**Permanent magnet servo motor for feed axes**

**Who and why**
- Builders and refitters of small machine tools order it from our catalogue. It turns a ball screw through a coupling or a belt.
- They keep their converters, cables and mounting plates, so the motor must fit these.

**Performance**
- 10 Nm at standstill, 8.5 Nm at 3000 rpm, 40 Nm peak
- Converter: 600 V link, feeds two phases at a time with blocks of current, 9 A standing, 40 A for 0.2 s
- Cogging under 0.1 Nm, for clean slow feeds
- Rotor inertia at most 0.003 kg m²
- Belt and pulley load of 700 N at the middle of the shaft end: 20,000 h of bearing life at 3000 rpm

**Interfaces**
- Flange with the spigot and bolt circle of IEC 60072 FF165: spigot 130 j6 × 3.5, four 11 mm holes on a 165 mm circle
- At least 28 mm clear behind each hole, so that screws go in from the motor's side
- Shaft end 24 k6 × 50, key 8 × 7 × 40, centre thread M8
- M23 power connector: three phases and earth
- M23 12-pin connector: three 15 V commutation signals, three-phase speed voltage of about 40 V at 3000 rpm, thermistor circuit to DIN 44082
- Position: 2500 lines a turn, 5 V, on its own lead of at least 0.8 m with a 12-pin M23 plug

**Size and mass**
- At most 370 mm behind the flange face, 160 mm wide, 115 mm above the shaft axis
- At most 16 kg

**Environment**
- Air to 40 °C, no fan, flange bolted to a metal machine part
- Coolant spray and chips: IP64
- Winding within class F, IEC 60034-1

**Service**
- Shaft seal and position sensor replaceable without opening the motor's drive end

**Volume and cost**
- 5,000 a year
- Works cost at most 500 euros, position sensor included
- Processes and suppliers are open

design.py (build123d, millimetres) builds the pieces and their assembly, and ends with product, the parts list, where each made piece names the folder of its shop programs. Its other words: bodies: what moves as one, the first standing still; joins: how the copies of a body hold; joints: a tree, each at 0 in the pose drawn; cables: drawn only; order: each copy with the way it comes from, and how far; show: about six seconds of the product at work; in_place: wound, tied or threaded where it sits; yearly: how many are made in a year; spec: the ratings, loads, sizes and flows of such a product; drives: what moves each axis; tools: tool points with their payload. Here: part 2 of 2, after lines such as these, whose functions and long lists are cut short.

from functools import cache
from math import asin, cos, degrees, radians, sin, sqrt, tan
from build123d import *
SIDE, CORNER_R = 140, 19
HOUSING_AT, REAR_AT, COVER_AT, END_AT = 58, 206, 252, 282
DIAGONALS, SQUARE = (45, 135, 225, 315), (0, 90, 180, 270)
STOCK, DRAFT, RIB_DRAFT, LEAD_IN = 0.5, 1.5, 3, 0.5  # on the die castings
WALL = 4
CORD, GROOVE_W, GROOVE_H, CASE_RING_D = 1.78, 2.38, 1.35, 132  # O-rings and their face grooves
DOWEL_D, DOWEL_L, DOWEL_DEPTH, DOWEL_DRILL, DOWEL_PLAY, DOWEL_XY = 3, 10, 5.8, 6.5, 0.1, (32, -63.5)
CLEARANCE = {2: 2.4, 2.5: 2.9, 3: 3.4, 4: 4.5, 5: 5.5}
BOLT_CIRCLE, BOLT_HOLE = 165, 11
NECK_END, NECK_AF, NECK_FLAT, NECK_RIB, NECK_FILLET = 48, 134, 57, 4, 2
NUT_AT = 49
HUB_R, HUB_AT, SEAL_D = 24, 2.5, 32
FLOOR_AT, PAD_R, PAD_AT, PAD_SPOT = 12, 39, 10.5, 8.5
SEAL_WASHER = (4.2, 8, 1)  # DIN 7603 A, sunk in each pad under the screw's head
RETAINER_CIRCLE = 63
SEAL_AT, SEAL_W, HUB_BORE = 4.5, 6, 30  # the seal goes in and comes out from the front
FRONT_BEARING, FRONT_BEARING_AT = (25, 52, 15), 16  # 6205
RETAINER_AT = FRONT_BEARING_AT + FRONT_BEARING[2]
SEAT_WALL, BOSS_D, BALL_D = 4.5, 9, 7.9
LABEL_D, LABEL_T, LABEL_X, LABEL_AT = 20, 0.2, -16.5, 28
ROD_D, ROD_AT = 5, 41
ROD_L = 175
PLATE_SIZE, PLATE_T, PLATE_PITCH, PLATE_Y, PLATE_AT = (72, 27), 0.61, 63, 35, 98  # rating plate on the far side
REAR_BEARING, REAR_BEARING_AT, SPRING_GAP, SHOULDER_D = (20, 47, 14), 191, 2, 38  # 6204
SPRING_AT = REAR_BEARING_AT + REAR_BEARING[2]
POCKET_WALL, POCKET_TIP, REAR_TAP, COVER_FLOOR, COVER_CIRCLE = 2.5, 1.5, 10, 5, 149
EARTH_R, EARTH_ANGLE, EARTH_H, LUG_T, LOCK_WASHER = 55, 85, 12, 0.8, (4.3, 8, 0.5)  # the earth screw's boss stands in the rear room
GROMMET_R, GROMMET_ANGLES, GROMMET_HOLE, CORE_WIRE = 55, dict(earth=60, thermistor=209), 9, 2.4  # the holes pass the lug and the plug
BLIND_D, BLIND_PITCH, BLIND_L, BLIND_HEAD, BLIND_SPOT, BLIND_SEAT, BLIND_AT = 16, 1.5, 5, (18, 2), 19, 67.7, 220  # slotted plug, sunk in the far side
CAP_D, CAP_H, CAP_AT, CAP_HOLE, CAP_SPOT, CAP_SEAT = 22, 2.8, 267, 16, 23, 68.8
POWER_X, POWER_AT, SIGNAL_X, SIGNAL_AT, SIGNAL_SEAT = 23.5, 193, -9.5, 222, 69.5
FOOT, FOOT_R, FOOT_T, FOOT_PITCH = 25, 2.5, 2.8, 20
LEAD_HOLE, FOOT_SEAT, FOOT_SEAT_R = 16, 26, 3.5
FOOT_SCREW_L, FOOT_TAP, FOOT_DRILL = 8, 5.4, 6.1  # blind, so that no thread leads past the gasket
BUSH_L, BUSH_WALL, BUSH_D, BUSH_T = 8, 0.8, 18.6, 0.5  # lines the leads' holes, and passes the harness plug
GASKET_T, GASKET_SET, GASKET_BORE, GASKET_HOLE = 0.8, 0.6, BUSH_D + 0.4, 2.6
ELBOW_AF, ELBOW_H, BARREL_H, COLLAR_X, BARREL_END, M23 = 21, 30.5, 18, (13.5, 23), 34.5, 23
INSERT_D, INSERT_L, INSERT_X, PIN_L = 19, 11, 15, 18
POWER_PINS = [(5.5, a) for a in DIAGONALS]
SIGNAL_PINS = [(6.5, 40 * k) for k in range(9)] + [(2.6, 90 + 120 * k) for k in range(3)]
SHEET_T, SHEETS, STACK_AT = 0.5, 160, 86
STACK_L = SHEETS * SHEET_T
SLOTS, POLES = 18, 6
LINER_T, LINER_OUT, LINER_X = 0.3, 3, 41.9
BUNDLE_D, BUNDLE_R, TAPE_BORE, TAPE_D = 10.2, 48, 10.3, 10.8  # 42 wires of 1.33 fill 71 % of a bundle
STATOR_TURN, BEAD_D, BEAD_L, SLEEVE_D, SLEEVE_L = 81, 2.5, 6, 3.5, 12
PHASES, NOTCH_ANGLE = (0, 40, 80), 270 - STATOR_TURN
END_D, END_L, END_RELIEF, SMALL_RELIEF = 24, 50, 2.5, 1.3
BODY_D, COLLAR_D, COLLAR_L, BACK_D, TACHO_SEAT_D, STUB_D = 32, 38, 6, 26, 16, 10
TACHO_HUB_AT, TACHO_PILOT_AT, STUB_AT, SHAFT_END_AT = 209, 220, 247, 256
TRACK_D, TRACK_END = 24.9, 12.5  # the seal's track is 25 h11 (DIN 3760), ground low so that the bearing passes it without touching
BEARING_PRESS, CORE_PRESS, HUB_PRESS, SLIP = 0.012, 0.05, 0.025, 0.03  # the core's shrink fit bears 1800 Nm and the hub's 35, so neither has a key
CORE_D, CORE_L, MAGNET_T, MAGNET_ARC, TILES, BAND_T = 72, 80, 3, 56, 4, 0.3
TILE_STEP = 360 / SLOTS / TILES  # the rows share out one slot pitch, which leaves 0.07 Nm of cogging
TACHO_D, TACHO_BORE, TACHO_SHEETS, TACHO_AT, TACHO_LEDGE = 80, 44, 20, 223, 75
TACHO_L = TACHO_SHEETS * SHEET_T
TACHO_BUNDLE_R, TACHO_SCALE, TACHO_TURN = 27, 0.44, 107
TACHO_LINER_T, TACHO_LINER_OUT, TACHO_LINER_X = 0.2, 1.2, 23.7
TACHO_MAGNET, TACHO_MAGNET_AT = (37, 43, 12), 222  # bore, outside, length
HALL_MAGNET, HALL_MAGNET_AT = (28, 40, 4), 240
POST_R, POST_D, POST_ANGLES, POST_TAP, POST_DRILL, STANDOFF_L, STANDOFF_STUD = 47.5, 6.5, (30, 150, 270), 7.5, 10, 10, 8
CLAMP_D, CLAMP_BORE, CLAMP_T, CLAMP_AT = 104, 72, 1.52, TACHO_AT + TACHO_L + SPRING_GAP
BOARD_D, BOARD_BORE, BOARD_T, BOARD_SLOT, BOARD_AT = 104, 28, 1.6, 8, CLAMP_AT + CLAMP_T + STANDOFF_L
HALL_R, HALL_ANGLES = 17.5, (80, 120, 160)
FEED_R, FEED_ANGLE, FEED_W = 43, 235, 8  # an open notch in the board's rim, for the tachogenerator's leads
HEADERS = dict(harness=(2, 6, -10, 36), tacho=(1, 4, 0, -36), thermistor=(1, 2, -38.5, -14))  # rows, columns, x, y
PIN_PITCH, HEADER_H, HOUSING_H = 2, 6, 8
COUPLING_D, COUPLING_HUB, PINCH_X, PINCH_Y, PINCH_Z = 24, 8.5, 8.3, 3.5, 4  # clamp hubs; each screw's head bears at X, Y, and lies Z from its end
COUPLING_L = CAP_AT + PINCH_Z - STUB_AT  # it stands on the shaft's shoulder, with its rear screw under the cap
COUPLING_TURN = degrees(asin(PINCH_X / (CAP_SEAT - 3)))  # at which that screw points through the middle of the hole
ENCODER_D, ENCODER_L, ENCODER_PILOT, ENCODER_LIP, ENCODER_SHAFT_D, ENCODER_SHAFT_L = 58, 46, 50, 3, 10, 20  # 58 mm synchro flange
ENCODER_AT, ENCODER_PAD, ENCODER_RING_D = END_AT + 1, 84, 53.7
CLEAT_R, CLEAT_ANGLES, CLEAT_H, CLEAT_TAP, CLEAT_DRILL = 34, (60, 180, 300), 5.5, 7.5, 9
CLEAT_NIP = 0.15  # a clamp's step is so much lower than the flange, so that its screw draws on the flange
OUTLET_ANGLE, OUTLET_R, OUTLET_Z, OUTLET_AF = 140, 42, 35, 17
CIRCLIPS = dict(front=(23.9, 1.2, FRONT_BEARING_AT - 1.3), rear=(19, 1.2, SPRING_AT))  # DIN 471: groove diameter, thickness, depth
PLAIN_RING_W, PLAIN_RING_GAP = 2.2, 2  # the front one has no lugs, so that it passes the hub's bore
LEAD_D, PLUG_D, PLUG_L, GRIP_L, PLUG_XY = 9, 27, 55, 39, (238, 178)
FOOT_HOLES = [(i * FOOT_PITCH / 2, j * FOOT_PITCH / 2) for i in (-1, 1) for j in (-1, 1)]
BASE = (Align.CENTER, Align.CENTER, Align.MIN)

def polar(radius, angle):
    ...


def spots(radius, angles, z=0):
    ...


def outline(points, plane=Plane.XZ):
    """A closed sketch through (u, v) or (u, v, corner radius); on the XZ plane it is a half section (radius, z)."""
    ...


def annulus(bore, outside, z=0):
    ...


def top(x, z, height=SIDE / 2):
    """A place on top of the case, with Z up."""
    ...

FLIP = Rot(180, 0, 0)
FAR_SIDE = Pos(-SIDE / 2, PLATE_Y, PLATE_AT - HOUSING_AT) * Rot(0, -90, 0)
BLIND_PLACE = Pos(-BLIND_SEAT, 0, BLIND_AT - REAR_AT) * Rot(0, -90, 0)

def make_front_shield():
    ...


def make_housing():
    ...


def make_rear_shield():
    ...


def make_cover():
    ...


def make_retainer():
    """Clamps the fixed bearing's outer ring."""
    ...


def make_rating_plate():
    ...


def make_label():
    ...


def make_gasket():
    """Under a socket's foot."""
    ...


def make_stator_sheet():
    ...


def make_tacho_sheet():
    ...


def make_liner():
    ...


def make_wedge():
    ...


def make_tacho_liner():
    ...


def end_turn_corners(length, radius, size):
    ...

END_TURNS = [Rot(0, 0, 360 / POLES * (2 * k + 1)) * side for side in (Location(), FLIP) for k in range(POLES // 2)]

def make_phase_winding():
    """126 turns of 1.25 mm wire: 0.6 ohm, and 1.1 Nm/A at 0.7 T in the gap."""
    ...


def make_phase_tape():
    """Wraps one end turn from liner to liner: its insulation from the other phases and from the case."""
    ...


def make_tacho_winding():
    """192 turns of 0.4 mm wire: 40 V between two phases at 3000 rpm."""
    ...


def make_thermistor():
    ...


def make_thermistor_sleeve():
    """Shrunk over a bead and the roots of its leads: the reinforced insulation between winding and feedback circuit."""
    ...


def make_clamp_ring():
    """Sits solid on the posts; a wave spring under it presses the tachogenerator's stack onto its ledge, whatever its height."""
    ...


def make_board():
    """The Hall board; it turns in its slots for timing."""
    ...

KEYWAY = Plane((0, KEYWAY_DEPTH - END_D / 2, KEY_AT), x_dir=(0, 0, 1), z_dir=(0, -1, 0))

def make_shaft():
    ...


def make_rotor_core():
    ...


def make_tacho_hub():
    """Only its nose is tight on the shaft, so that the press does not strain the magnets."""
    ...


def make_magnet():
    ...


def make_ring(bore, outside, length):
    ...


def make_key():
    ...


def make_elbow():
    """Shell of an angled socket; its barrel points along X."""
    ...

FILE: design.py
def make_sleeve(hidden, shown):
    """The bright threaded front of a socket or plug, M23 x 1, along Z."""
    r, inner, end = M23 / 2, INSERT_D / 2, hidden + shown
    with BuildPart() as sleeve:
        revolve(outline([(inner, 0), (inner + 1, 0), (inner + 1, hidden), (r, hidden), (r, hidden + 1.5), (r - 0.6, hidden + 1.5), (r - 0.6, hidden + 3), (r, hidden + 3.5), (r, end - 3), (r - 0.6, end - 2.4),
                         (r - 0.6, end), (inner + 0.5, end), (inner + 0.5, INSERT_L), (inner, INSERT_L)]))
    return sleeve.part


def make_insert(pins, d):
    with BuildPart() as insert:
        Cylinder(INSERT_D / 2, INSERT_L, align=BASE)
        with Locations([polar(*p) for p in pins]):
            Hole(d / 2)
    return insert.part


def make_pin(d):
    with BuildPart() as pin:
        Cylinder(d / 2, PIN_L, align=BASE)
        fillet(pin.edges().sort_by(Axis.Z)[-1], d * 0.4)
    return pin.part


def make_plug_grip():
    r, neck, bore = PLUG_D / 2, GRIP_L - 11.5, INSERT_D / 2 + 1
    with BuildPart() as grip:
        revolve(outline([(LEAD_D / 2, 0), (r - 5, 0, 1), (r - 0.3, 9, 5), (r - 0.3, neck - 1.5, 0.5), (r - 1.8, neck - 1.5), (r - 1.8, neck), (r, neck, 0.5), (r, GRIP_L, 1), (bore, GRIP_L),
                         (bore, GRIP_L - 6), (bore - 2, GRIP_L - 6), (bore - 2, 12), (LEAD_D / 2, 8)]))
    return grip.part


def make_cap():
    r = CAP_HOLE / 2
    with BuildPart() as cap:
        revolve(outline([(0, CAP_H), (CAP_D / 2, CAP_H - 0.5, 1.2), (CAP_D / 2, 0), (r, 0), (r, -1.5), (r + 0.5, -2.5), (r + 0.5, -4), (r - 0.6, -7), (r - 1.8, -7), (r - 1.8, 0.5), (0, 0.5)]))
    return cap.part


def make_encoder():
    """Case with its synchro flange and cable gland."""
    r, pilot, lip = ENCODER_D / 2, ENCODER_PILOT / 2 - 0.02, ENCODER_LIP
    with BuildPart() as case:
        revolve(outline([(ENCODER_SHAFT_D / 2 + 0.05, -lip), (pilot - 0.3, -lip), (pilot, 0.3 - lip), (pilot, 0), (r, 0), (r, lip), (pilot, lip), (pilot, 2 * lip), (r, 2 * lip), (r, ENCODER_L, 2),
                         (0, ENCODER_L), (0, 20), (ENCODER_SHAFT_D / 2 + 0.05, 20)]))
        with BuildSketch(Plane((0, 0, OUTLET_Z), z_dir=(*polar(1, OUTLET_ANGLE), 0)).offset(r - 2)):
            RegularPolygon(OUTLET_AF / 2, 6, major_radius=False)
        extrude(amount=OUTLET_R - r + 2)
    return case.part


def make_encoder_shaft():
    start = -ENCODER_LIP - ENCODER_SHAFT_L
    with BuildPart() as shaft:
        with Locations((0, 0, start)):
            Cylinder((ENCODER_SHAFT_D - SLIP) / 2, 19.9 - start, align=BASE)
        chamfer(shaft.edges().sort_by(Axis.Z)[0], LEAD_IN)
    return shaft.part


def make_cleat():
    with BuildPart() as cleat:
        foot, hole, step = CLEAT_R - ENCODER_D / 2 - 0.2, CLEARANCE[3] / 2, ENCODER_LIP - CLEAT_NIP
        revolve(outline([(hole, 0), (foot, 0), (foot, step), (7, step), (7, CLEAT_H), (hole, CLEAT_H)]))
    return cleat.part


PINCHES = [top(PINCH_X, z, PINCH_Y) for z in (PINCH_Z, COUPLING_L - PINCH_Z)]  # where the coupling's screws bear


def make_coupling():
    """Bellows between two clamp hubs; each is slit along its screw's side and half across."""
    r, back, jaw = COUPLING_D / 2, COUPLING_L - COUPLING_HUB, PINCH_Z + 3
    folds = [(r - 2 + 1.5 * (k % 2), COUPLING_HUB + (back - COUPLING_HUB) * k / 8) for k in range(9)]
    bore = lambda d, end, inner, way: [(d / 2 + LEAD_IN, end), (d / 2, end + way * LEAD_IN), (d / 2, inner), (r - 2.5, inner)]
    with BuildPart() as coupling:
        revolve(outline([(r, 0), (r, COUPLING_HUB), *folds, (r, back), (r, COUPLING_L), *bore(ENCODER_SHAFT_D, COUPLING_L, back, -1), *bore(STUB_D, 0, COUPLING_HUB, 1)[::-1]]))
        with Locations((r / 2, 0, jaw / 2), (r / 2, 0, COUPLING_L - jaw / 2)):
            Box(r, 1, jaw, mode=Mode.SUBTRACT)
        with Locations((r / 2, 0, jaw + 0.25), (r / 2, 0, COUPLING_L - jaw - 0.25)):
            Box(r, COUPLING_D, 0.5, mode=Mode.SUBTRACT)
        with Locations(PINCHES):
            Cylinder(2.5, r, align=BASE, mode=Mode.SUBTRACT)
            Cylinder(CLEARANCE[2.5] / 2, 2 * PINCH_Y, mode=Mode.SUBTRACT)
            Cylinder(2.5 / 2, 2 * COUPLING_D, mode=Mode.SUBTRACT)
    return coupling.part


def plug_size(name):
    rows, columns, _, _ = HEADERS[name]
    return PIN_PITCH * columns + 0.6, PIN_PITCH * rows + 0.6


def make_header(name):
    """Shrouded, open upward, with the key's window in one wall."""
    length, width = plug_size(name)
    with BuildPart() as header:
        Box(length + 1.4, width + 1.4, HEADER_H, align=BASE)
        with Locations((0, 0, 1.5)):
            Box(length, width, HEADER_H, align=BASE, mode=Mode.SUBTRACT)
        with Locations((0, width / 2, 2)):
            Box(PIN_PITCH + 0.2, 2, HEADER_H, align=BASE, mode=Mode.SUBTRACT)
    return header.part


def make_lead_plug(name):
    length, width = plug_size(name)
    with BuildPart() as plug:
        with Locations((0, 0, 1.5)):
            Box(length, width, HOUSING_H - 1.5, align=BASE)
        with Locations((0, width / 2, 2.5)):
            Box(PIN_PITCH, 1, HOUSING_H - 2.5, align=BASE)
    return plug.part


def make_hall_sensor():
    """SOT-23W."""
    with BuildPart() as chip:
        Box(1.9, 2.95, 1.1, align=BASE)
        with Locations((-1.2, -0.95), (-1.2, 0.95), (1.2, 0)):
            Box(0.6, 0.4, 0.3, align=BASE)
    return chip.part


def make_lug():
    with BuildPart() as lug:
        with BuildSketch():
            Circle(4)
            Rectangle(12, 3.6, align=(Align.MIN, Align.CENTER))
            Circle(4.3 / 2, mode=Mode.SUBTRACT)
        extrude(amount=LUG_T)
        with Locations((9.5, 0, 1.9)):
            Cylinder(1.8, 5, rotation=(0, 90, 0))
    return lug.part


def make_grommet():
    """Slit, so that it is laid round a lead whose end is already made up."""
    r, bore = GROMMET_HOLE / 2, CORE_WIRE / 2 + 0.1
    with BuildPart() as grommet:
        revolve(outline([(bore, -1.5), (r + 1.2, -1.5, 0.6), (r + 1.2, 0), (r, 0), (r, WALL), (r + 0.4, WALL), (r - 0.5, WALL + 2), (bore, WALL + 2)]))
        Box(GROMMET_HOLE, 0.2, 4 * WALL, align=(Align.MIN, Align.CENTER, Align.CENTER), mode=Mode.SUBTRACT)
    return grommet.part


def make_blind_plug():
    r, (head, height) = BLIND_D / 2, BLIND_HEAD
    with BuildPart() as plug:
        revolve(outline([(0, -BLIND_L), (r - 0.8, -BLIND_L), (r, 0.8 - BLIND_L), (r, 0), (head / 2, 0), (head / 2, height, 0.5), (0, height)]))
        with Locations((0, 0, height)):
            Box(head - 4, 2, 2 * height, mode=Mode.SUBTRACT)
    return plug.part


def make_bush():
    """Its flange is shut in under the socket's foot."""
    r = LEAD_HOLE / 2 - 0.05
    with BuildPart() as bush:
        revolve(outline([(r - BUSH_WALL, BUSH_T, 0.4), (BUSH_D / 2, BUSH_T), (BUSH_D / 2, 0), (r, 0), (r, 1 - BUSH_L), (r - 0.3, -BUSH_L), (r - BUSH_WALL, -BUSH_L, 0.3)]))
    return bush.part


def make_lip_seal():
    """DIN 3760 AS: a dust lip toward the outside, the sprung lip toward the inside."""
    r, shaft = SEAL_D / 2, TRACK_D / 2
    with BuildPart() as seal:
        revolve(outline([(shaft - 0.1, 0), (r + 0.1, 0), (r + 0.1, SEAL_W - 0.6), (r - 0.2, SEAL_W), (r - 1, SEAL_W), (r - 1, 1.4), (shaft + 1.5, 1.4), (shaft + 1.8, 5.2), (shaft + 0.6, 5.2), (shaft - 0.1, 4.3), (shaft + 0.7, 2.6), (shaft + 0.7, 1.1)]))
    return seal.part


def make_wave_spring(bore, t):
    r = bore / 2 - 0.3
    rise = SPRING_GAP + 0.2 - t
    wave = [(x * r / 8, rise / 2 * (1 - cos(radians(45 * x))) - 0.1) for x in range(-10, 11)]
    with BuildPart() as spring:
        with BuildSketch(Plane.XZ):
            with BuildLine():
                low, high = Spline(*wave), Spline(*[(x, z + t) for x, z in wave])
                Line(low @ 0, high @ 0)
                Line(low @ 1, high @ 1)
            make_face()
        extrude(amount=r + 1, both=True)
        extrude(annulus(2 * r - 6.4, 2 * r, -1), amount=SPRING_GAP + 2, mode=Mode.INTERSECT)
    return spring.part


# ---------------------------------------------------------------- standard parts

def make_bearing_inner(bore, outside, width):
    with BuildPart() as ring:
        extrude(annulus(bore, bore + 8.6), amount=width)
        chamfer(ring.edges().filter_by(GeomType.CIRCLE).sort_by(SortBy.RADIUS)[:2], LEAD_IN)
        with Locations((0, 0, width / 2)):
            Torus((bore + outside) / 4, BALL_D / 2 + 0.1, mode=Mode.SUBTRACT)
    return ring.part


def make_bearing_outer(bore, outside, width):
    """Outer ring, with the two shields and the track of the balls."""
    inner, r = bore / 2 + 4.6, outside / 2
    with BuildPart() as ring:
        revolve(outline([(inner, 0.4), (r - 3.5, 0.4), (r - 3.5, 0), (r, 0, 0.8), (r, width, 0.8), (r - 3.5, width), (r - 3.5, width - 0.4), (inner, width - 0.4)]))
        with Locations((0, 0, width / 2)):
            Torus((bore + outside) / 4, BALL_D / 2)
    return ring.part


def make_circlip(name):
    groove, t, _ = CIRCLIPS[name]
    r = groove / 2
    with BuildPart() as clip:
        with BuildSketch():
            with Locations((0, -0.6)):
                Circle(r + 2)
            with Locations((-2.6, r + 1.7), (2.6, r + 1.7)):
                Circle(2)
                Circle(0.85, mode=Mode.SUBTRACT)
            Circle(r, mode=Mode.SUBTRACT)
            Rectangle(1.6, groove, align=(Align.CENTER, Align.MIN), mode=Mode.SUBTRACT)
        extrude(amount=t)
    return clip.part


def make_plain_circlip(name):
    groove, t, _ = CIRCLIPS[name]
    with BuildPart() as clip:
        with BuildSketch():
            add(annulus(groove, groove + 2 * PLAIN_RING_W))
            Rectangle(PLAIN_RING_GAP, groove, align=(Align.CENTER, Align.MIN), mode=Mode.SUBTRACT)
        extrude(amount=t)
    return clip.part


def make_o_ring(bore):
    with BuildPart() as ring:
        Torus((bore + CORD) / 2, CORD / 2)
    return ring.part


def make_cap_screw(d, length):
    head, key = {2.5: (4.5, 2), 3: (5.5, 2.5), 4: (7, 3)}[d]
    with BuildPart() as screw:
        revolve(outline([(0, -length), (d * 0.38, -length), (d / 2, d * 0.12 - length), (d / 2, 0), (head / 2, 0), (head / 2, d * 0.9), (head * 0.45, d), (0, d)]))
        with BuildSketch(Plane.XY.offset(d)):
            RegularPolygon(key / 2, 6, major_radius=False)
        extrude(amount=-0.55 * d, mode=Mode.SUBTRACT)
    return screw.part


def make_pan_screw(d, length):
    head, height = {2: (4, 1.6), 2.5: (5, 2.1), 3: (5.6, 2.4)}[d]
    with BuildPart() as screw:
        revolve(outline([(0, -length), (d * 0.38, -length), (d / 2, d * 0.12 - length), (d / 2, 0), (head / 2, 0), (head / 2, height, height * 0.55), (0, height)]))
        with BuildSketch(Plane.XY.offset(height)):
            Rectangle(d, d / 4)
            Rectangle(d / 4, d)
        extrude(amount=-0.6 * height, mode=Mode.SUBTRACT)
    return screw.part


def make_nut(d, across, height):
    with BuildPart() as nut:
        with BuildSketch():
            RegularPolygon(across / 2, 6, major_radius=False)
        extrude(amount=height)
        revolve(outline([(d / 2, 0), (across / 2, 0), (across * 0.6, 0.5), (across * 0.6, height - 0.5), (across / 2, height), (d / 2, height)]), mode=Mode.INTERSECT)
    return nut.part


def make_rod(d, start, end):
    with BuildPart() as rod:
        with Locations((0, 0, start)):
            Cylinder(d / 2, end - start, align=BASE)
        chamfer(rod.edges().filter_by(GeomType.CIRCLE), d / 10)
    return rod.part


def make_standoff():
    with BuildPart() as standoff:
        with BuildSketch():
            RegularPolygon(5.5 / 2, 6, major_radius=False)
        extrude(amount=STANDOFF_L)
        Cylinder(3 / 2, STANDOFF_STUD, align=(Align.CENTER, Align.CENTER, Align.MAX))
        with Locations((0, 0, STANDOFF_L)):
            Hole(3 / 2, 7)
    return standoff.part


# ---------------------------------------------------------------- places

MOTOR = Plane((0, 0, SIDE / 2), x_dir=(-1, 0, 0), z_dir=(0, 1, 0)).location
FRONT, REAR, UP, DOWN, FAR = [0, -1, 0], [0, 1, 0], [0, 0, 1], [0, 0, -1], [1, 0, 0]


def at(depth, turn=0):
    return MOTOR * Pos(0, 0, depth) * Rot(0, 0, turn)


def around(depth, radius, angles):
    return [MOTOR * spot for spot in spots(radius, angles, depth)]


def crown(k, way=1, tacho=False):
    """The top of the copper on the k-th end turn at the rear (1) or front (-1), with X along the wires; it belongs to phase k % 3."""
    middle, turn, length, radius, size = (TACHO_MIDDLE, TACHO_TURN, TACHO_L, TACHO_BUNDLE_R, TACHO_SCALE) if tacho else (STACK_MIDDLE, STATOR_TURN, STACK_L, BUNDLE_R, 1)
    a, b = end_turn_corners(length, radius, size)[4:6]
    place = Plane((a + b) / 2, x_dir=b - a, z_dir=(0, 0, 1)).offset(size * BUNDLE_D / 2).location
    return Pos(0, 0, middle) * Rot(0, 0, turn + 360 / POLES + PHASES[1] * k) * (place if way > 0 else FLIP * place)


SLOT_ANGLES = [STATOR_TURN + 360 / SLOTS * k for k in range(SLOTS)]
STACK_MIDDLE, TACHO_MIDDLE = STACK_AT + STACK_L / 2, TACHO_AT + TACHO_L / 2
SENSED = (1, 2, 3)  # the rear end turns that carry a thermistor, one of each phase
BEADS = [crown(k) * Pos(0, 0, (TAPE_D - BUNDLE_D + SLEEVE_D) / 2) * Rot(0, 90, 0) for k in SENSED]
SOCKETS = [MOTOR * top(x, depth, seat + GASKET_SET) * Rot(0, 0, 180) for x, depth, seat in ((POWER_X, POWER_AT, SIDE / 2), (SIGNAL_X, SIGNAL_AT, SIGNAL_SEAT))]
POWER_FRONT, SIGNAL_FRONT = (socket * Pos(INSERT_X, 0, BARREL_H) * Rot(0, 90, 0) for socket in SOCKETS)
PLUG = Pos(*PLUG_XY, PLUG_D / 2) * Rot(90, 0, 0)
PLUG_FRONT = PLUG * Pos(0, 0, GRIP_L - 6)
HEADER_PLACES = {name: MOTOR * Pos(x, y, BOARD_AT + BOARD_T) for name, (_, _, x, y) in HEADERS.items()}
LUG_TURN = (GROMMET_ANGLES["earth"] - EARTH_ANGLE) / 2 - 90  # its barrel points at the grommet
LUG = around(REAR_AT + EARTH_H, EARTH_R, [EARTH_ANGLE])[0] * Rot(0, 0, LUG_TURN)
COUPLING = at(STUB_AT, COUPLING_TURN)
PLATE = at(HOUSING_AT) * FAR_SIDE

# ---------------------------------------------------------------- cables

def lead(d, finish, *corners):
    """A lead inside the motor, through corners (x, y, depth) that are rounded to three diameters."""
    with BuildLine() as way:
        points = [(MOTOR * Pos(corner)).position for corner in corners]
        FilletPolyline(*points, radius=3.15 * d) if len(points) > 2 else Line(*points)
    wire = way.wire()
    edges = wire.order_edges()
    marks = [(edge, t) for edge in edges for t in ((0, 0.5) if edge.geom_type == GeomType.CIRCLE else (0,))] + [(edges[-1], 1)]
    return {"d": d, "finish": finish, "through": [["frame", list(edge @ t), list(edge % t)] for edge, t in marks]}


def on(place, x=0, z=0):
    return (place * Pos(x, 0, z)).position


def power_lead(finish, pin, *corners):
    """From a pin of the power socket round the elbow and down through the housing."""
    dz, dy = polar(*POWER_PINS[pin])
    height, x, z = SIDE / 2 + GASKET_SET + BARREL_H + dy, POWER_X + (3.5 if dy > 0 else 0), POWER_AT + 0.6 * dz
    return lead(CORE_WIRE, finish, (POWER_X - INSERT_X, height, POWER_AT + dz), (x, height, z), (x, corners[0], z), *corners[1:])


def phase_lead(finish, pin, drop, radius, depth, angles, k):
    """Laced round behind the end turns, with length to spare, and down onto one of them."""
    return power_lead(finish, pin, drop, *[(*polar(radius, a), depth) for a in angles], on(crown(k)))


def tacho_lead(finish, k):
    """From an end turn along under the board, through its notch, and over into the plug."""
    x, y, _ = Vector(polar(FEED_R - 1, FEED_ANGLE)) + Vector(polar(1.5 * k - 2.25, FEED_ANGLE + 90))
    start, rise = on(crown(k - 1, tacho=True), z=0.45), 8 - 1.5 * k
    return lead(0.9, finish, start, (x, y, start.Z), (x, y, PLUGS_AT + rise), *to_plug("tacho", PIN_PITCH * (1.5 - k), rise))


def to_plug(name, pin, rise):
    """The last two corners of a lead that comes down into a plug on the board."""
    _, _, x, y = HEADERS[name]
    return (x + pin, y, PLUGS_AT + rise), (x + pin, y, PLUGS_AT)


def encoder_lead():
    outlet, floor = at(ENCODER_AT + OUTLET_Z, OUTLET_ANGLE), LEAD_D / 2
    start, end = (outlet * Pos(OUTLET_R, 0, 0)).position, PLUG.position
    points = [start, *map(Vector, [(62, 322, 114.5), (103, 320, 112), (155, 306, 97), (206, 287, 76), (252, 259, 54), (284, 214, 32), (290, 176, 17), (266, 130, 6), (220, 97, floor), (166, 86, floor),
                                   (115, 108, floor), (95, 165, floor), (112, 228, floor), (160, 268, floor), (211, 261, floor), (234, 230, 6)]), end]
    ways = [outlet.x_axis.direction, *((b - a).normalized() for a, b in zip(points, points[2:])), Vector(FRONT)]
    return {"d": LEAD_D, "finish": "#4f9f8e rubber", "through": [["frame", list(p), list(w)] for p, w in zip(points, ways)]}


PLUGS_AT, LUG_AT = BOARD_AT + BOARD_T + HOUSING_H, REAR_AT + EARTH_H + 1.9
HARNESS_Y, HARNESS_XY, SIGNAL_Y = 56, (-32, 49.5), SIGNAL_SEAT + GASKET_SET + BARREL_H  # the harness keeps to the far side of the driver's way to the coupling
EARTH_XY, THERMISTOR_XY = (polar(GROMMET_R, angle) for angle in GROMMET_ANGLES.values())
LUG_END = Vector(polar(EARTH_R, EARTH_ANGLE)) + Vector(polar(12, EARTH_ANGLE + LUG_TURN))


# ---------------------------------------------------------------- product

def copies(name, count, first=1):
    return [f"{name}-{k}" for k in range(first, first + count)]


def made(folder, material, finish):
    return {"folder": folder, "material": material, "finish": finish}


def bought(name, material, finish, grams, **more):
    return {"bought": name, "material": material, "finish": finish, "grams": grams, **more}


def thread(male, d, pitch, start, end):
    return {"male": male, "d": d, "pitch": pitch, "from": start, "to": end}


def put(names, way, travel):
    return {"put": [names] if isinstance(names, str) else names, "from": way, "travel": travel}


def outward(angle):
    x, y = polar(1, angle)
    return [-x, 0, y]


def stack(name, count):
    return [{"put": [f"{name}-1"]}] + [put(sheet, REAR, 5) for sheet in copies(name, count - 1, 2)]


def bonded(name, count):
    return [[a, b, "glue"] for a, b in zip(copies(name, count), copies(name, count - 1, 2))]


def connector(name, pins):
    return [f"{name} sleeve-1", f"{name} insert-1", *copies(f"{name} pin", pins)]


GREY, DARK_GREY = "#6b7274 paint", "#4f5356 paint"
POWER_SOCKET, SIGNAL_SOCKET = "M23 angled flange socket, 3 + PE, 630 V 20 A", "M23 angled flange socket, 12 pins"
CABLE_PLUG, ENCODER = "M23 cable coupling, 12 pins", "incremental encoder 58 mm, synchro flange, shaft 10 x 20, 2500 lines, 5 V 150 mA, rated to 110 C, with 0.9 m lead"
THERMISTOR = "triple PTC thermistor DIN 44082, 145 C, beads in aramid and polyester sleeves, reinforced insulation tested at 4 kV"
FRONT_BALL_BEARING, REAR_BALL_BEARING = (f"ball bearing {size}-2Z/C3, greased for life, rated to 150 C" for size in (6205, 6204))
MAGNETS = copies("Magnet", TILES * POLES)

product = {
    "name": "Permanent magnet servo motor",
    "yearly": 5000,
    "pieces": {
        "Front shield": made("front_shield", "aluminium A380", GREY),
        "Housing": made("housing", "aluminium 6063-T6", GREY),
        "Rear shield": {**made("rear_shield", "aluminium A380", GREY), "threads": [thread(False, ROD_D, 0.8, [*polar(BOLT_CIRCLE / 2, a), 0], [*polar(BOLT_CIRCLE / 2, a), REAR_TAP]) for a in DIAGONALS]},
        "Cover": made("cover", "aluminium A380", DARK_GREY),
        "Shaft": made("shaft", "steel C45", "steel"),
        "Rotor core": made("rotor_core", "steel C45", "steel"),
        "Stator sheet": made("stator_sheet", "electrical steel M400-50A", "steel"),
        "Tacho sheet": made("tacho_sheet", "electrical steel M400-50A", "steel"),
        "Tacho hub": made("tacho_hub", "free-cutting steel 11SMnPb30", "blackened steel"),
        "Bearing retainer": made("bearing_retainer", "mild steel S235", "zinc steel"),
        "Clamp ring": made("clamp_ring", "galvanised steel DX51D", "zinc steel"),
        "Hall board": made("hall_board", "FR4", "green plastic"),
        "Socket gasket": made("socket_gasket", "rubber FKM", "black rubber"),
        "Rating plate": made("rating_plate", "aluminium 5052-H32", "aluminium"),
        "Red label": made("red_label", "PET", "#e8474c plastic"),
        "Phase winding": bought("enamelled copper wire 1.25 mm, class F, 600 V 9 A, wound into the stator", "copper", "copper", 465),
        "Tacho winding": bought("enamelled copper wire 0.4 mm, wound into the tachogenerator", "copper", "copper", 24),
        "Slot liner": bought("slot cell of aramid paper 0.3 mm", "aramid paper", "#e9dfbe plastic", 0.8),
        "Slot wedge": bought("formed slot closer of aramid paper 0.3 mm, class H", "aramid paper", "#e9dfbe plastic", 0.35),
        "Phase tape": bought("aramid insulating tape 0.13 mm, half lapped, class H", "aramid paper", "#f1eee4 plastic", 0.7),
        "Tacho liner": bought("slot cell of aramid paper 0.2 mm, with flaps", "aramid paper", "#e9dfbe plastic", 0.06),
        "Thermistor": bought(THERMISTOR, "ceramic", "blue plastic", 0.1),
        "Thermistor sleeve": bought(THERMISTOR, "aramid paper", "white plastic", 0.06),
        "Magnet": bought("samarium-cobalt arc magnet R36 x 3 x 20", "SmCo", "nickel", 18),
        "Rotor band": bought("glass banding tape 0.08 mm with epoxy", "glass fibre", "#d9cf9c plastic", 11),
        "Tacho magnet": bought("ring magnet 43 x 37 x 12, 6 poles", "SmCo", "nickel", 36),
        "Hall magnet": bought("ring magnet 40 x 28 x 4, 6 poles on its face", "ferrite", "dark grey plastic", 12),
        "Front bearing inner": bought(FRONT_BALL_BEARING, "bearing steel 100Cr6", "steel", 38),
        "Front bearing outer": bought(FRONT_BALL_BEARING, "bearing steel 100Cr6", "steel", 92),
        "Rear bearing inner": bought(REAR_BALL_BEARING, "bearing steel 100Cr6", "steel", 30),
        "Rear bearing outer": bought(REAR_BALL_BEARING, "bearing steel 100Cr6", "steel", 80),
        "Wave spring": bought("wave spring washer for 47 mm bearings, 3.5 free, 150 N at 2", "spring steel", "blackened steel", 2, flexible=True),
        "Tacho spring": bought("wave spring washer for 80 mm bearings, 3.8 free, 150 N at 2", "spring steel", "blackened steel", 5, flexible=True),
        "Front circlip": bought("snap ring SW 25 for shafts, without lugs, 2.2 x 1.2", "spring steel", "blackened steel", 1.7, flexible=True),
        "Rear circlip": bought("circlip DIN 471 20 x 1.2", "spring steel", "blackened steel", 1.3, flexible=True),
        "Shaft key": bought("parallel key DIN 6885 A 8 x 7 x 40", "steel C45", "steel", 17),
        "Shaft seal": bought("radial shaft seal DIN 3760 AS 25 x 32 x 6 FKM", "rubber FKM", "#5c5a56 rubber", 4),
        "Case O-ring": {"bought": "ORING 132x1.78", "material": "rubber FKM"},  # AS568-049, stretched 4 % so that it stays in its groove
        "Encoder O-ring": {"bought": "ORING 53.7x1.78", "material": "rubber FKM"},  # AS568-034
        "Seal washer": bought("sealing ring DIN 7603 A 4 x 8 x 1", "aluminium", "aluminium", 0.1),
        "Lock washer": bought("serrated lock washer DIN 6798 A 4.3", "spring steel", "zinc steel", 0.14),
        "Dowel": {"bought": "ISO2338 3x10"},
        "Tie rod": {"bought": "ROD M5x175", "finish": "blackened steel"},  # class 8.8, drawn up with 3 Nm
        "Tie washer": {"bought": "ISO7089 M5", "finish": "blackened steel"},
        "Tie nut": {"bought": "ISO4032 M5", "finish": "blackened steel"},
        "Retainer screw": {"bought": "ISO4762 M4x25", "finish": "brass"},  # steel, yellow passivated
        "Cover screw": {"bought": "ISO4762 M4x50"},
        "Earth screw": {"bought": "ISO4762 M4x10"},
        "Clamp screw": {"bought": "ISO4762 M3x12"},
        "Board screw": {"bought": "ISO7045 M3x6"},
        "Socket screw": {"bought": f"ISO7045 M2.5x{FOOT_SCREW_L}", "finish": DARK_GREY},
        "Plate screw": {"bought": "ISO7045 M2x4"},
        "Coupling screw": {"bought": "ISO4762 M2.5x10"},  # the rear one takes a 2 mm hexagon screwdriver with a 100 mm blade
        "Standoff": bought(f"hexagon spacer M3 x {STANDOFF_L}, male and female", "brass", "brass", 2.3, threads=[thread(True, 3, 0.5, [0, 0, 0], [0, 0, -STANDOFF_STUD]), thread(False, 3, 0.5, [0, 0, STANDOFF_L], [0, 0, STANDOFF_L - 7])]),
        "Earth lug": bought("ring terminal M4, 1.5 mm2", "copper", "tin", 1),
        "Grommet": bought("slit grommet for a 9 mm hole", "silicone", "black rubber", 0.6),
        "Blind plug": bought("slotted blind plug M16 x 1.5, thread coated with sealant", "aluminium", GREY, 4, threads=[thread(True, BLIND_D, BLIND_PITCH, [0, 0, 0], [0, 0, -BLIND_L])]),
        "Lead bush": bought("insulating bush for a 16 mm hole", "PA6-GF30", "white plastic", 0.45),
        "Cap": bought("sealing plug for a 16 mm hole", "rubber NBR", "#4b4e50 rubber", 1.9),
        "Hall sensor": bought("Hall latch A1220L, SOT-23W, 15 V 4 mA, rated to 150 C", "epoxy", "black plastic", 0.02),
        **{f"{name.capitalize()} {part}": bought(f"{kind}, 2 mm pitch, {rows} x {columns} gold contacts, rated to 125 C", "PA6-GF30", "black plastic", 0.08 * rows * columns)
           for name, (rows, columns, _, _) in HEADERS.items() for part, kind in (("header", "shrouded header"), ("plug", "locking crimp housing"))},
        "Power elbow": bought(POWER_SOCKET, "zinc", DARK_GREY, 62),
        "Power sleeve": bought(POWER_SOCKET, "brass", "nickel", 14),
        "Power insert": bought(POWER_SOCKET, "PBT-GF30", "black plastic", 5),
        "Power pin": bought(POWER_SOCKET, "brass", "gold", 0.5),
        "Signal elbow": bought(SIGNAL_SOCKET, "zinc", DARK_GREY, 62),
        "Signal sleeve": bought(SIGNAL_SOCKET, "brass", "nickel", 14),
        "Signal insert": bought(SIGNAL_SOCKET, "PBT-GF30", "black plastic", 5),
        "Signal pin": bought(SIGNAL_SOCKET, "brass", "gold", 0.13),
        "Plug grip": bought(CABLE_PLUG, "PA6", "black plastic", 30),
        "Plug sleeve": bought(CABLE_PLUG, "brass", "nickel", 16),
        "Plug insert": bought(CABLE_PLUG, "PBT-GF30", "black plastic", 5),
        "Plug pin": bought(CABLE_PLUG, "brass", "gold", 0.13),
        "Coupling": bought("bellows coupling 24 x 24 with clamp hubs, bores 10", "aluminium", "aluminium", 17,
                           threads=[thread(False, 2.5, 0.45, [PINCH_X, -0.5, pinch.position.Z], [PINCH_X, -8.5, pinch.position.Z]) for pinch in PINCHES]),
        "Encoder": bought(ENCODER, "aluminium", DARK_GREY, 250),
        "Encoder shaft": bought(ENCODER, "stainless steel 303", "steel", 26),
        "Encoder clamp": bought("synchro flange clamp M3, step 2.85", "steel", "zinc steel", 4),
    },
    "bodies": {
        "frame": ["Front shield-1", "Housing-1", "Rear shield-1", "Cover-1"],
        "rotor": ["Shaft-1", "Shaft key-1", "Rotor core-1", *MAGNETS, "Rotor band-1", "Front bearing inner-1", "Rear bearing inner-1", "Front circlip-1", "Rear circlip-1",
                  "Tacho hub-1", "Tacho magnet-1", "Hall magnet-1", "Coupling-1", *copies("Coupling screw", 2), "Encoder shaft-1"],
    },
    "joins": [
        *bonded("Stator sheet", SHEETS), *bonded("Tacho sheet", TACHO_SHEETS),
        *[[liner, "Stator sheet-1", "glue"] for liner in copies("Slot liner", SLOTS)],
        *[[f"Slot wedge-{k + 1}", f"Phase winding-{2 * k % 3 + 1}", "glue"] for k in range(SLOTS)],
        *[[f"Slot liner-{k + 1}", f"Phase winding-{2 * k % 3 + 1}", "glue"] for k in range(SLOTS)],
        *[[f"Phase tape-{k + 1}", f"Phase winding-{k // POLES + 1}", "glue"] for k in range(SLOTS)],
        *[[liner, "Tacho sheet-1", "glue"] for liner in copies("Tacho liner", SLOTS)],
        *[[f"Tacho liner-{k + 1}", f"Tacho winding-{2 * k % 3 + 1}", "glue"] for k in range(SLOTS)],
        *[[sleeve, f"Phase tape-{POLES * (k % 3) + k // 3 + 1}", "glue"] for sleeve, k in zip(copies("Thermistor sleeve", 3), SENSED)],
        # The stator is shrunk into the housing at 180 C, all but three sheets over the undercut. At 110 C the fit still bears 500 Nm
        *[[sheet, "Housing-1", "press"] for sheet in copies("Stator sheet", SHEETS - 3, 4)],
        *[[part, "Shaft-1", "press"] for part in ("Rotor core-1", "Shaft key-1", "Tacho hub-1", "Front bearing inner-1", "Rear bearing inner-1")],
        ["Coupling-1", "Shaft-1", "clamp"], ["Coupling-1", "Encoder shaft-1", "clamp"],
        # The tiles cure in a comb fixture that holds their pitch and each row's step, and is clocked by the shaft end's keyway
        *[[magnet, "Rotor core-1", "glue"] for magnet in MAGNETS],
        *[["Rotor band-1", magnet, "glue"] for magnet in MAGNETS],
        # Both rings are glued in a jig that sets their poles to the hub's two threads; the press clocks these to the same keyway
        ["Tacho magnet-1", "Tacho hub-1", "glue"], ["Hall magnet-1", "Tacho hub-1", "glue"],
        *[[f"{name} circlip-1", "Shaft-1", "snap"] for name in ("Front", "Rear")],
        ["Shaft seal-1", "Front shield-1", "press"], ["Dowel-1", "Front shield-1", "press"], ["Dowel-2", "Rear shield-1", "press"],
        ["Cap-1", "Cover-1", "press"], ["Red label-1", "Front shield-1", "glue"],
        *[[part, "Hall board-1", "solder"] for part in (*copies("Hall sensor", 3), *(f"{name.capitalize()} header-1" for name in HEADERS))],
        *[[f"{name.capitalize()} plug-1", f"{name.capitalize()} header-1", "press"] for name in HEADERS],  # held by their contacts and a friction lock
    ],
    "joints": [{"name": "shaft", "type": "hinge", "on": "frame", "moves": "rotor", "at": [0, 0, SIDE / 2], "axis": FRONT}],
    "drives": [{"joint": "shaft", "by": ["Phase winding-1", "Rotor core-1"], "rated": 10, "peak": 40, "speed": 18000, "brake": False}],
    "tools": [{"on": "Shaft-1", "at": [0, -END_L, SIDE / 2], "payload_kg": 5}],  # a pulley or a coupling, an estimate

    # The converter, its fuses and the stop circuit stand in the machine's cabinet; the leads end at the two sockets and the plug.
    #   600 V link, 9 A standing, 40 A for 0.2 s: power socket U, V, W, 1.5 mm2 to the three windings, star point inside; PE through a grommet to the lug in the rear room.
    #   15 V, 60 mA at most from the converter: signal socket, 12-core harness, Hall board. The same harness takes back the three Hall signals,
    #   the tachogenerator's three phases and star (40 V at 3000 rpm) and the pair of the three thermistors, which lie in series and trip the converter.
    #   5 V, 150 mA from the machine control: green lead to the encoder. There is no brake and no fan.
    "cables": [
        encoder_lead(),
        phase_lead("red plastic", 3, 55, 58, 201, (95, 125, 155), 0),
        phase_lead("blue plastic", 2, 58.5, 53.5, 196.5, (88,), -2),
        phase_lead("black plastic", 1, 54.5, 50, 198.5, (85, 115), -1),
        power_lead("#a9c23f plastic", 0, EARTH_XY[1], (*EARTH_XY, REAR_AT - 2.5), (*EARTH_XY, LUG_AT), LUG_END + (0, 0, LUG_AT)),
        *[lead(CORE_WIRE, "white plastic", on(crown(k, -1)), (on(crown(k, -1), z=5) + on(crown(k + 1, -1), z=5)) / 2, on(crown(k + 1, -1))) for k in (0, 1)],
        lead(4, "grey plastic", (SIGNAL_X - INSERT_X, SIGNAL_Y, SIGNAL_AT), (SIGNAL_X, SIGNAL_Y, SIGNAL_AT), (SIGNAL_X, HARNESS_Y, SIGNAL_AT), (*HARNESS_XY, BOARD_AT), (*HARNESS_XY, PLUGS_AT + 13), *to_plug("harness", 0, 13)),
        lead(CORE_WIRE, "blue plastic", on(BEADS[0], z=-BEAD_L / 2), (*THERMISTOR_XY, BEADS[0].position.Z), (*THERMISTOR_XY, PLUGS_AT + 8), *to_plug("thermistor", 0, 8)),
        *[lead(1.6, "blue plastic", on(a, z=BEAD_L / 2), on(a, z=SLEEVE_L - 3), on(b, z=3 - SLEEVE_L), on(b, z=-BEAD_L / 2)) for a, b in zip(BEADS, BEADS[1:])],
        *[tacho_lead(f"{colour} plastic", k) for k, colour in enumerate(("red", "blue", "black", "white"))],
        *[lead(0.9, "white plastic", on(crown(k, -1, True), z=0.45), on(crown(k + 1, -1, True), z=0.45)) for k in (0, 1)],
    ],
    "order": [
        # The inserter draws each phase in together with its wedges, and the end turns are formed and taped afterwards
        {"group": "stator", "steps": [
            *stack("Stator sheet", SHEETS), put(copies("Slot liner", SLOTS), REAR, 90), put(copies("Slot wedge", SLOTS), REAR, 90),
            *[{"put": [phase], "in_place": "wound"} for phase in copies("Phase winding", 3)], {"put": copies("Phase tape", SLOTS), "in_place": "wound"},
            put([*copies("Thermistor", 3), *copies("Thermistor sleeve", 3)], REAR, 10)]},
        # Once banded, the rotor is balanced in two planes to G2.5 (16 g mm each), with a half key, by putty under the core's rims; the putty is left out
        {"group": "rotor", "steps": [
            {"put": ["Shaft-1"]}, put("Rotor core-1", REAR, 185),
            *[put(magnet, outward(360 / POLES * k + k // POLES * TILE_STEP), 15) for k, magnet in enumerate(MAGNETS)],
            {"put": ["Rotor band-1"], "in_place": "wound"},
            put(["Rear bearing inner-1", "Rear bearing outer-1"], REAR, 80), put("Rear circlip-1", REAR, 65)]},
        # The fixed bearing is screwed into the open shield. A tube through the hub backs its inner ring while the shaft is pressed in; the seal comes last, over a sleeve that covers the keyway
        {"group": "drive end", "steps": [
            {"put": ["Front shield-1"]}, put(["Front bearing inner-1", "Front bearing outer-1"], REAR, 50), put("Bearing retainer-1", REAR, 35),
            put(copies("Seal washer", 4), FRONT, 20), put(copies("Retainer screw", 4), FRONT, 45), put("Dowel-1", REAR, 15), put("Case O-ring-1", REAR, 15),
            put("@rotor", REAR, 120), put("Front circlip-1", FRONT, 70), put("Shaft seal-1", FRONT, 65)]},
        # The power socket is wired and its leads are laced while both ends of the housing are open
        {"group": "housing", "steps": [
            {"put": ["Housing-1"]}, put("@stator", REAR, 155), put("Lead bush-1", UP, 15), put("Socket gasket-1", UP, 10),
            put(["Power elbow-1", *connector("Power", len(POWER_PINS))], UP, 20), put(copies("Socket screw", 4), UP, 45)]},
        {"group": "tacho stator", "steps": [
            *stack("Tacho sheet", TACHO_SHEETS), put(copies("Tacho liner", SLOTS), REAR, 15), *[{"put": [phase], "in_place": "wound"} for phase in copies("Tacho winding", 3)]]},
        {"group": "tacho rotor", "steps": [{"put": ["Tacho hub-1"]}, put("Tacho magnet-1", REAR, 30), put("Hall magnet-1", REAR, 10)]},
        {"group": "board", "steps": [{"put": ["Hall board-1"]}, put(copies("Hall sensor", 3), FRONT, 5), put([f"{name.capitalize()} header-1" for name in HEADERS], REAR, 10)]},
        {"put": ["Rear shield-1"]},
        put("Wave spring-1", FRONT, 25), put("Dowel-2", FRONT, 25), put("Case O-ring-2", FRONT, 25), put(copies("Tie rod", 4), FRONT, 20),
        # The earth lead and the thermistors' lead pass the shield's two holes with their lug and plug on
        put("@housing", FRONT, 175), put("@drive end", FRONT, 230),
        *[{"put": [f"Tie {part}-{k + 1}"], "path": [[0, -12, 0], [30 * v for v in outward(angle)]]} for part in ("washer", "nut") for k, angle in enumerate(DIAGONALS)],
        put(copies("Grommet", 2), REAR, 50), put("Earth lug-1", REAR, 40), put("Lock washer-1", REAR, 40), put("Earth screw-1", REAR, 50),
        put("@tacho stator", REAR, 60), put("Tacho spring-1", REAR, 40), put("Clamp ring-1", REAR, 40), put(copies("Standoff", 3), REAR, 45),
        put("@tacho rotor", REAR, 60), put("@board", REAR, 25), put(copies("Board screw", 3), REAR, 25),
        # The signal socket comes with its harness made up and tested: the plug, 13.4 across its corners, passes the 14.3 bush
        put("Lead bush-2", UP, 15), put("Socket gasket-2", UP, 10),
        put(["Signal elbow-1", *connector("Signal", len(SIGNAL_PINS))], UP, 40), put(copies("Socket screw", 4, 5), UP, 45),
        put([f"{name.capitalize()} plug-1" for name in HEADERS], REAR, 20), put("Blind plug-1", FAR, 15),
        put("Coupling-1", REAR, 20), put("Coupling screw-1", outward(90 + COUPLING_TURN), 20),
        {"group": "cover", "steps": [{"put": ["Cover-1"]}, put("Case O-ring-3", FRONT, 10), put("Encoder O-ring-1", REAR, 10)]},
        put("@cover", REAR, 40), put(copies("Cover screw", 4), REAR, 85), put(["Encoder-1", "Encoder shaft-1"], REAR, 35),
        *[put(f"Encoder clamp-{k + 1}", outward(angle), 45) for k, angle in enumerate(CLEAT_ANGLES)], put(copies("Clamp screw", 3), REAR, 60),
        put("Coupling screw-2", outward(90 + COUPLING_TURN), 80), put("Cap-1", UP, 15),  # that screw comes in the coupling and is only tightened here
        put("Rating plate-1", FAR, 10), put(copies("Plate screw", 2), FAR, 12), put("Red label-1", UP, 10), put("Shaft key-1", DOWN, 12),
        put(["Plug grip-1", *connector("Plug", len(SIGNAL_PINS))], UP, 40),  # it comes on the encoder's lead
    ],
    "show": [{"move": {"shaft": 180}, "seconds": 1}, {"move": {"shaft": 270}, "seconds": 0.7}, {"move": {"shaft": 1710}, "seconds": 2.3, "steady": True}, {"move": {"shaft": 0}, "seconds": 2}],
    "spec": {
        "grams": 13900,
        "volts": 600, "watts": 2700, "ip": 64,
        "mates": [["Front shield-1", "PCD 165"], ["Shaft-1", "M8"]],
        # In use the flange is bolted to a machine, and the shaft end also takes a belt's pull: 700 N give the bearings 20,000 hours at 3000 rpm.
        "loads": [{"joint": "shaft", "newton_metres": 40}],
    },
}

if __name__ == "__main__":
    stator_sheet, tacho_sheet, liner, wedge, magnet = make_stator_sheet(), make_tacho_sheet(), make_liner(), make_wedge(), make_magnet()
    phase, tacho_phase, elbow, sleeve = make_phase_winding(), make_tacho_winding(), make_elbow(), make_sleeve(COLLAR_X[1] - INSERT_X, BARREL_END - COLLAR_X[1])
    signal_insert, signal_pin, socket_screw, case_ring = make_insert(SIGNAL_PINS, 1), make_pin(1), make_pan_screw(2.5, FOOT_SCREW_L), make_o_ring(CASE_RING_D)
    tape, tacho_liner = make_phase_tape(), make_tacho_liner()
    ring_in = GROOVE_H / 2
    assembly = Compound(children=[
        at(0) * make_front_shield(),  # Front shield-1
        at(HOUSING_AT) * make_housing(),  # Housing-1
        at(REAR_AT) * make_rear_shield(),  # Rear shield-1
        at(COVER_AT) * make_cover(),  # Cover-1
        *[at(depth) * case_ring for depth in (HOUSING_AT - ring_in, REAR_AT + ring_in, COVER_AT + ring_in)],  # Case O-ring
        *[MOTOR * Pos(*DOWEL_XY, depth - DOWEL_L / 2) * make_rod(DOWEL_D, 0, DOWEL_L) for depth in (HOUSING_AT, REAR_AT)],  # Dowel
        *[place * FLIP * make_rod(ROD_D, -ROD_L, 0) for place in around(ROD_AT, BOLT_CIRCLE / 2, DIAGONALS)],  # Tie rod
        *[place * FLIP * make_ring(5.3, 10, 1) for place in around(NUT_AT, BOLT_CIRCLE / 2, DIAGONALS)],  # Tie washer
        *[place * FLIP * Rot(0, 0, 30) * make_nut(ROD_D, 8, 4.7) for place in around(NUT_AT - 1, BOLT_CIRCLE / 2, DIAGONALS)],  # Tie nut
        *[place * make_cap_screw(4, 50) for place in around(COVER_AT + COVER_FLOOR, COVER_CIRCLE / 2, DIAGONALS)],  # Cover screw
        MOTOR * top(0, CAP_AT, CAP_SEAT) * make_cap(),  # Cap-1
        MOTOR * top(LABEL_X, LABEL_AT, NECK_AF / 2) * make_label(),  # Red label-1
        PLATE * make_rating_plate(),  # Rating plate-1
        *[PLATE * Pos(i * PLATE_PITCH / 2, 0, PLATE_T) * make_pan_screw(2, 4) for i in (-1, 1)],  # Plate screw
        *[at(STACK_AT + k * SHEET_T, STATOR_TURN) * stator_sheet for k in range(SHEETS)],  # Stator sheet
        *[at(STACK_AT - LINER_OUT, angle) * liner for angle in SLOT_ANGLES],  # Slot liner
        *[at(STACK_AT - LINER_OUT, angle) * wedge for angle in SLOT_ANGLES],  # Slot wedge
        *[at(STACK_MIDDLE, STATOR_TURN + angle) * phase for angle in PHASES],  # Phase winding
        *[at(STACK_MIDDLE, STATOR_TURN + angle) * place * tape for angle in PHASES for place in END_TURNS],  # Phase tape
        *[MOTOR * bead * make_thermistor() for bead in BEADS],  # Thermistor
        *[MOTOR * bead * make_thermistor_sleeve() for bead in BEADS],  # Thermistor sleeve
        at(0) * make_shaft(),  # Shaft-1
        MOTOR * KEYWAY.location * make_key(),  # Shaft key-1
        at(STACK_AT) * make_rotor_core(),  # Rotor core-1
        *[at(STACK_AT + row * CORE_L / TILES, 360 / POLES * pole + row * TILE_STEP) * magnet for row in range(TILES) for pole in range(POLES)],  # Magnet
        at(STACK_AT) * make_ring(CORE_D + 2 * MAGNET_T, CORE_D + 2 * (MAGNET_T + BAND_T), CORE_L),  # Rotor band-1
        at(SEAL_AT) * make_lip_seal(),  # Shaft seal-1
        at(FRONT_BEARING_AT) * make_bearing_inner(*FRONT_BEARING),  # Front bearing inner-1
        at(FRONT_BEARING_AT) * make_bearing_outer(*FRONT_BEARING),  # Front bearing outer-1
        at(CIRCLIPS["front"][2] + 0.1) * make_plain_circlip("front"),  # Front circlip-1
        at(RETAINER_AT) * make_retainer(),  # Bearing retainer-1
        *[place * make_ring(*SEAL_WASHER) for place in around(PAD_AT, RETAINER_CIRCLE / 2, SQUARE)],  # Seal washer
        *[place * FLIP * make_cap_screw(4, 25) for place in around(PAD_AT, RETAINER_CIRCLE / 2, SQUARE)],  # Retainer screw
        at(REAR_BEARING_AT) * make_bearing_inner(*REAR_BEARING),  # Rear bearing inner-1
        at(REAR_BEARING_AT) * make_bearing_outer(*REAR_BEARING),  # Rear bearing outer-1
        at(CIRCLIPS["rear"][2]) * make_circlip("rear"),  # Rear circlip-1
        at(SPRING_AT) * make_wave_spring(REAR_BEARING[1], 0.5),  # Wave spring-1
        LUG * make_lug(),  # Earth lug-1
        LUG * Pos(0, 0, LUG_T) * make_ring(*LOCK_WASHER),  # Lock washer-1
        LUG * Pos(0, 0, LUG_T + LOCK_WASHER[2]) * make_cap_screw(4, 10),  # Earth screw-1
        *[place * FLIP * make_grommet() for place in around(REAR_AT + WALL, GROMMET_R, GROMMET_ANGLES.values())],  # Grommet
        at(REAR_AT) * BLIND_PLACE * make_blind_plug(),  # Blind plug-1
        *[at(TACHO_AT + k * SHEET_T, TACHO_TURN) * tacho_sheet for k in range(TACHO_SHEETS)],  # Tacho sheet
        *[at(TACHO_AT - TACHO_LINER_OUT, TACHO_TURN + 360 / SLOTS * k) * tacho_liner for k in range(SLOTS)],  # Tacho liner
        *[at(TACHO_MIDDLE, TACHO_TURN + angle) * tacho_phase for angle in PHASES],  # Tacho winding
        at(TACHO_AT + TACHO_L) * make_wave_spring(TACHO_D, 0.8),  # Tacho spring-1
        at(CLAMP_AT) * make_clamp_ring(),  # Clamp ring-1
        *[place * make_standoff() for place in around(CLAMP_AT + CLAMP_T, POST_R, POST_ANGLES)],  # Standoff
        at(TACHO_HUB_AT) * make_tacho_hub(),  # Tacho hub-1
        at(TACHO_MAGNET_AT) * make_ring(*TACHO_MAGNET),  # Tacho magnet-1
        at(HALL_MAGNET_AT) * make_ring(*HALL_MAGNET),  # Hall magnet-1
        at(BOARD_AT) * make_board(),  # Hall board-1
        *[place * FLIP * make_hall_sensor() for place in around(BOARD_AT, HALL_R, HALL_ANGLES)],  # Hall sensor
        *[place * make_pan_screw(3, 6) for place in around(BOARD_AT + BOARD_T, POST_R, POST_ANGLES)],  # Board screw
        HEADER_PLACES["harness"] * make_header("harness"),  # Harness header-1
        HEADER_PLACES["harness"] * make_lead_plug("harness"),  # Harness plug-1
        HEADER_PLACES["tacho"] * make_header("tacho"),  # Tacho header-1
        HEADER_PLACES["tacho"] * make_lead_plug("tacho"),  # Tacho plug-1
        HEADER_PLACES["thermistor"] * make_header("thermistor"),  # Thermistor header-1
        HEADER_PLACES["thermistor"] * make_lead_plug("thermistor"),  # Thermistor plug-1
        *[socket * Pos(0, 0, -GASKET_SET) * make_bush() for socket in SOCKETS],  # Lead bush
        *[socket * Pos(0, 0, -GASKET_SET) * make_gasket() for socket in SOCKETS],  # Socket gasket
        *[socket * Pos(x, y, FOOT_T) * socket_screw for socket in SOCKETS for x, y in FOOT_HOLES],  # Socket screw
        SOCKETS[0] * elbow,  # Power elbow-1
        POWER_FRONT * sleeve,  # Power sleeve-1
        POWER_FRONT * make_insert(POWER_PINS, 2),  # Power insert-1
        *[POWER_FRONT * Pos(*polar(*pin)) * make_pin(2) for pin in POWER_PINS],  # Power pin
        SOCKETS[1] * elbow,  # Signal elbow-1
        SIGNAL_FRONT * sleeve,  # Signal sleeve-1
        SIGNAL_FRONT * signal_insert,  # Signal insert-1
        *[SIGNAL_FRONT * Pos(*polar(*pin)) * signal_pin for pin in SIGNAL_PINS],  # Signal pin
        COUPLING * make_coupling(),  # Coupling-1
        *[COUPLING * pinch * make_cap_screw(2.5, 10) for pinch in PINCHES],  # Coupling screw
        at(ENCODER_AT - ring_in) * make_o_ring(ENCODER_RING_D),  # Encoder O-ring-1
        at(ENCODER_AT) * make_encoder(),  # Encoder-1
        at(ENCODER_AT) * make_encoder_shaft(),  # Encoder shaft-1
        *[place * make_cleat() for place in around(ENCODER_AT + CLEAT_NIP, CLEAT_R, CLEAT_ANGLES)],  # Encoder clamp
        *[place * make_cap_screw(3, 12) for place in around(ENCODER_AT + CLEAT_NIP + CLEAT_H, CLEAT_R, CLEAT_ANGLES)],  # Clamp screw
        PLUG * make_plug_grip(),  # Plug grip-1
        PLUG_FRONT * make_sleeve(6, PLUG_L - GRIP_L),  # Plug sleeve-1
        PLUG_FRONT * signal_insert,  # Plug insert-1
        *[PLUG_FRONT * Pos(*polar(*pin)) * signal_pin for pin in SIGNAL_PINS],  # Plug pin
    ])
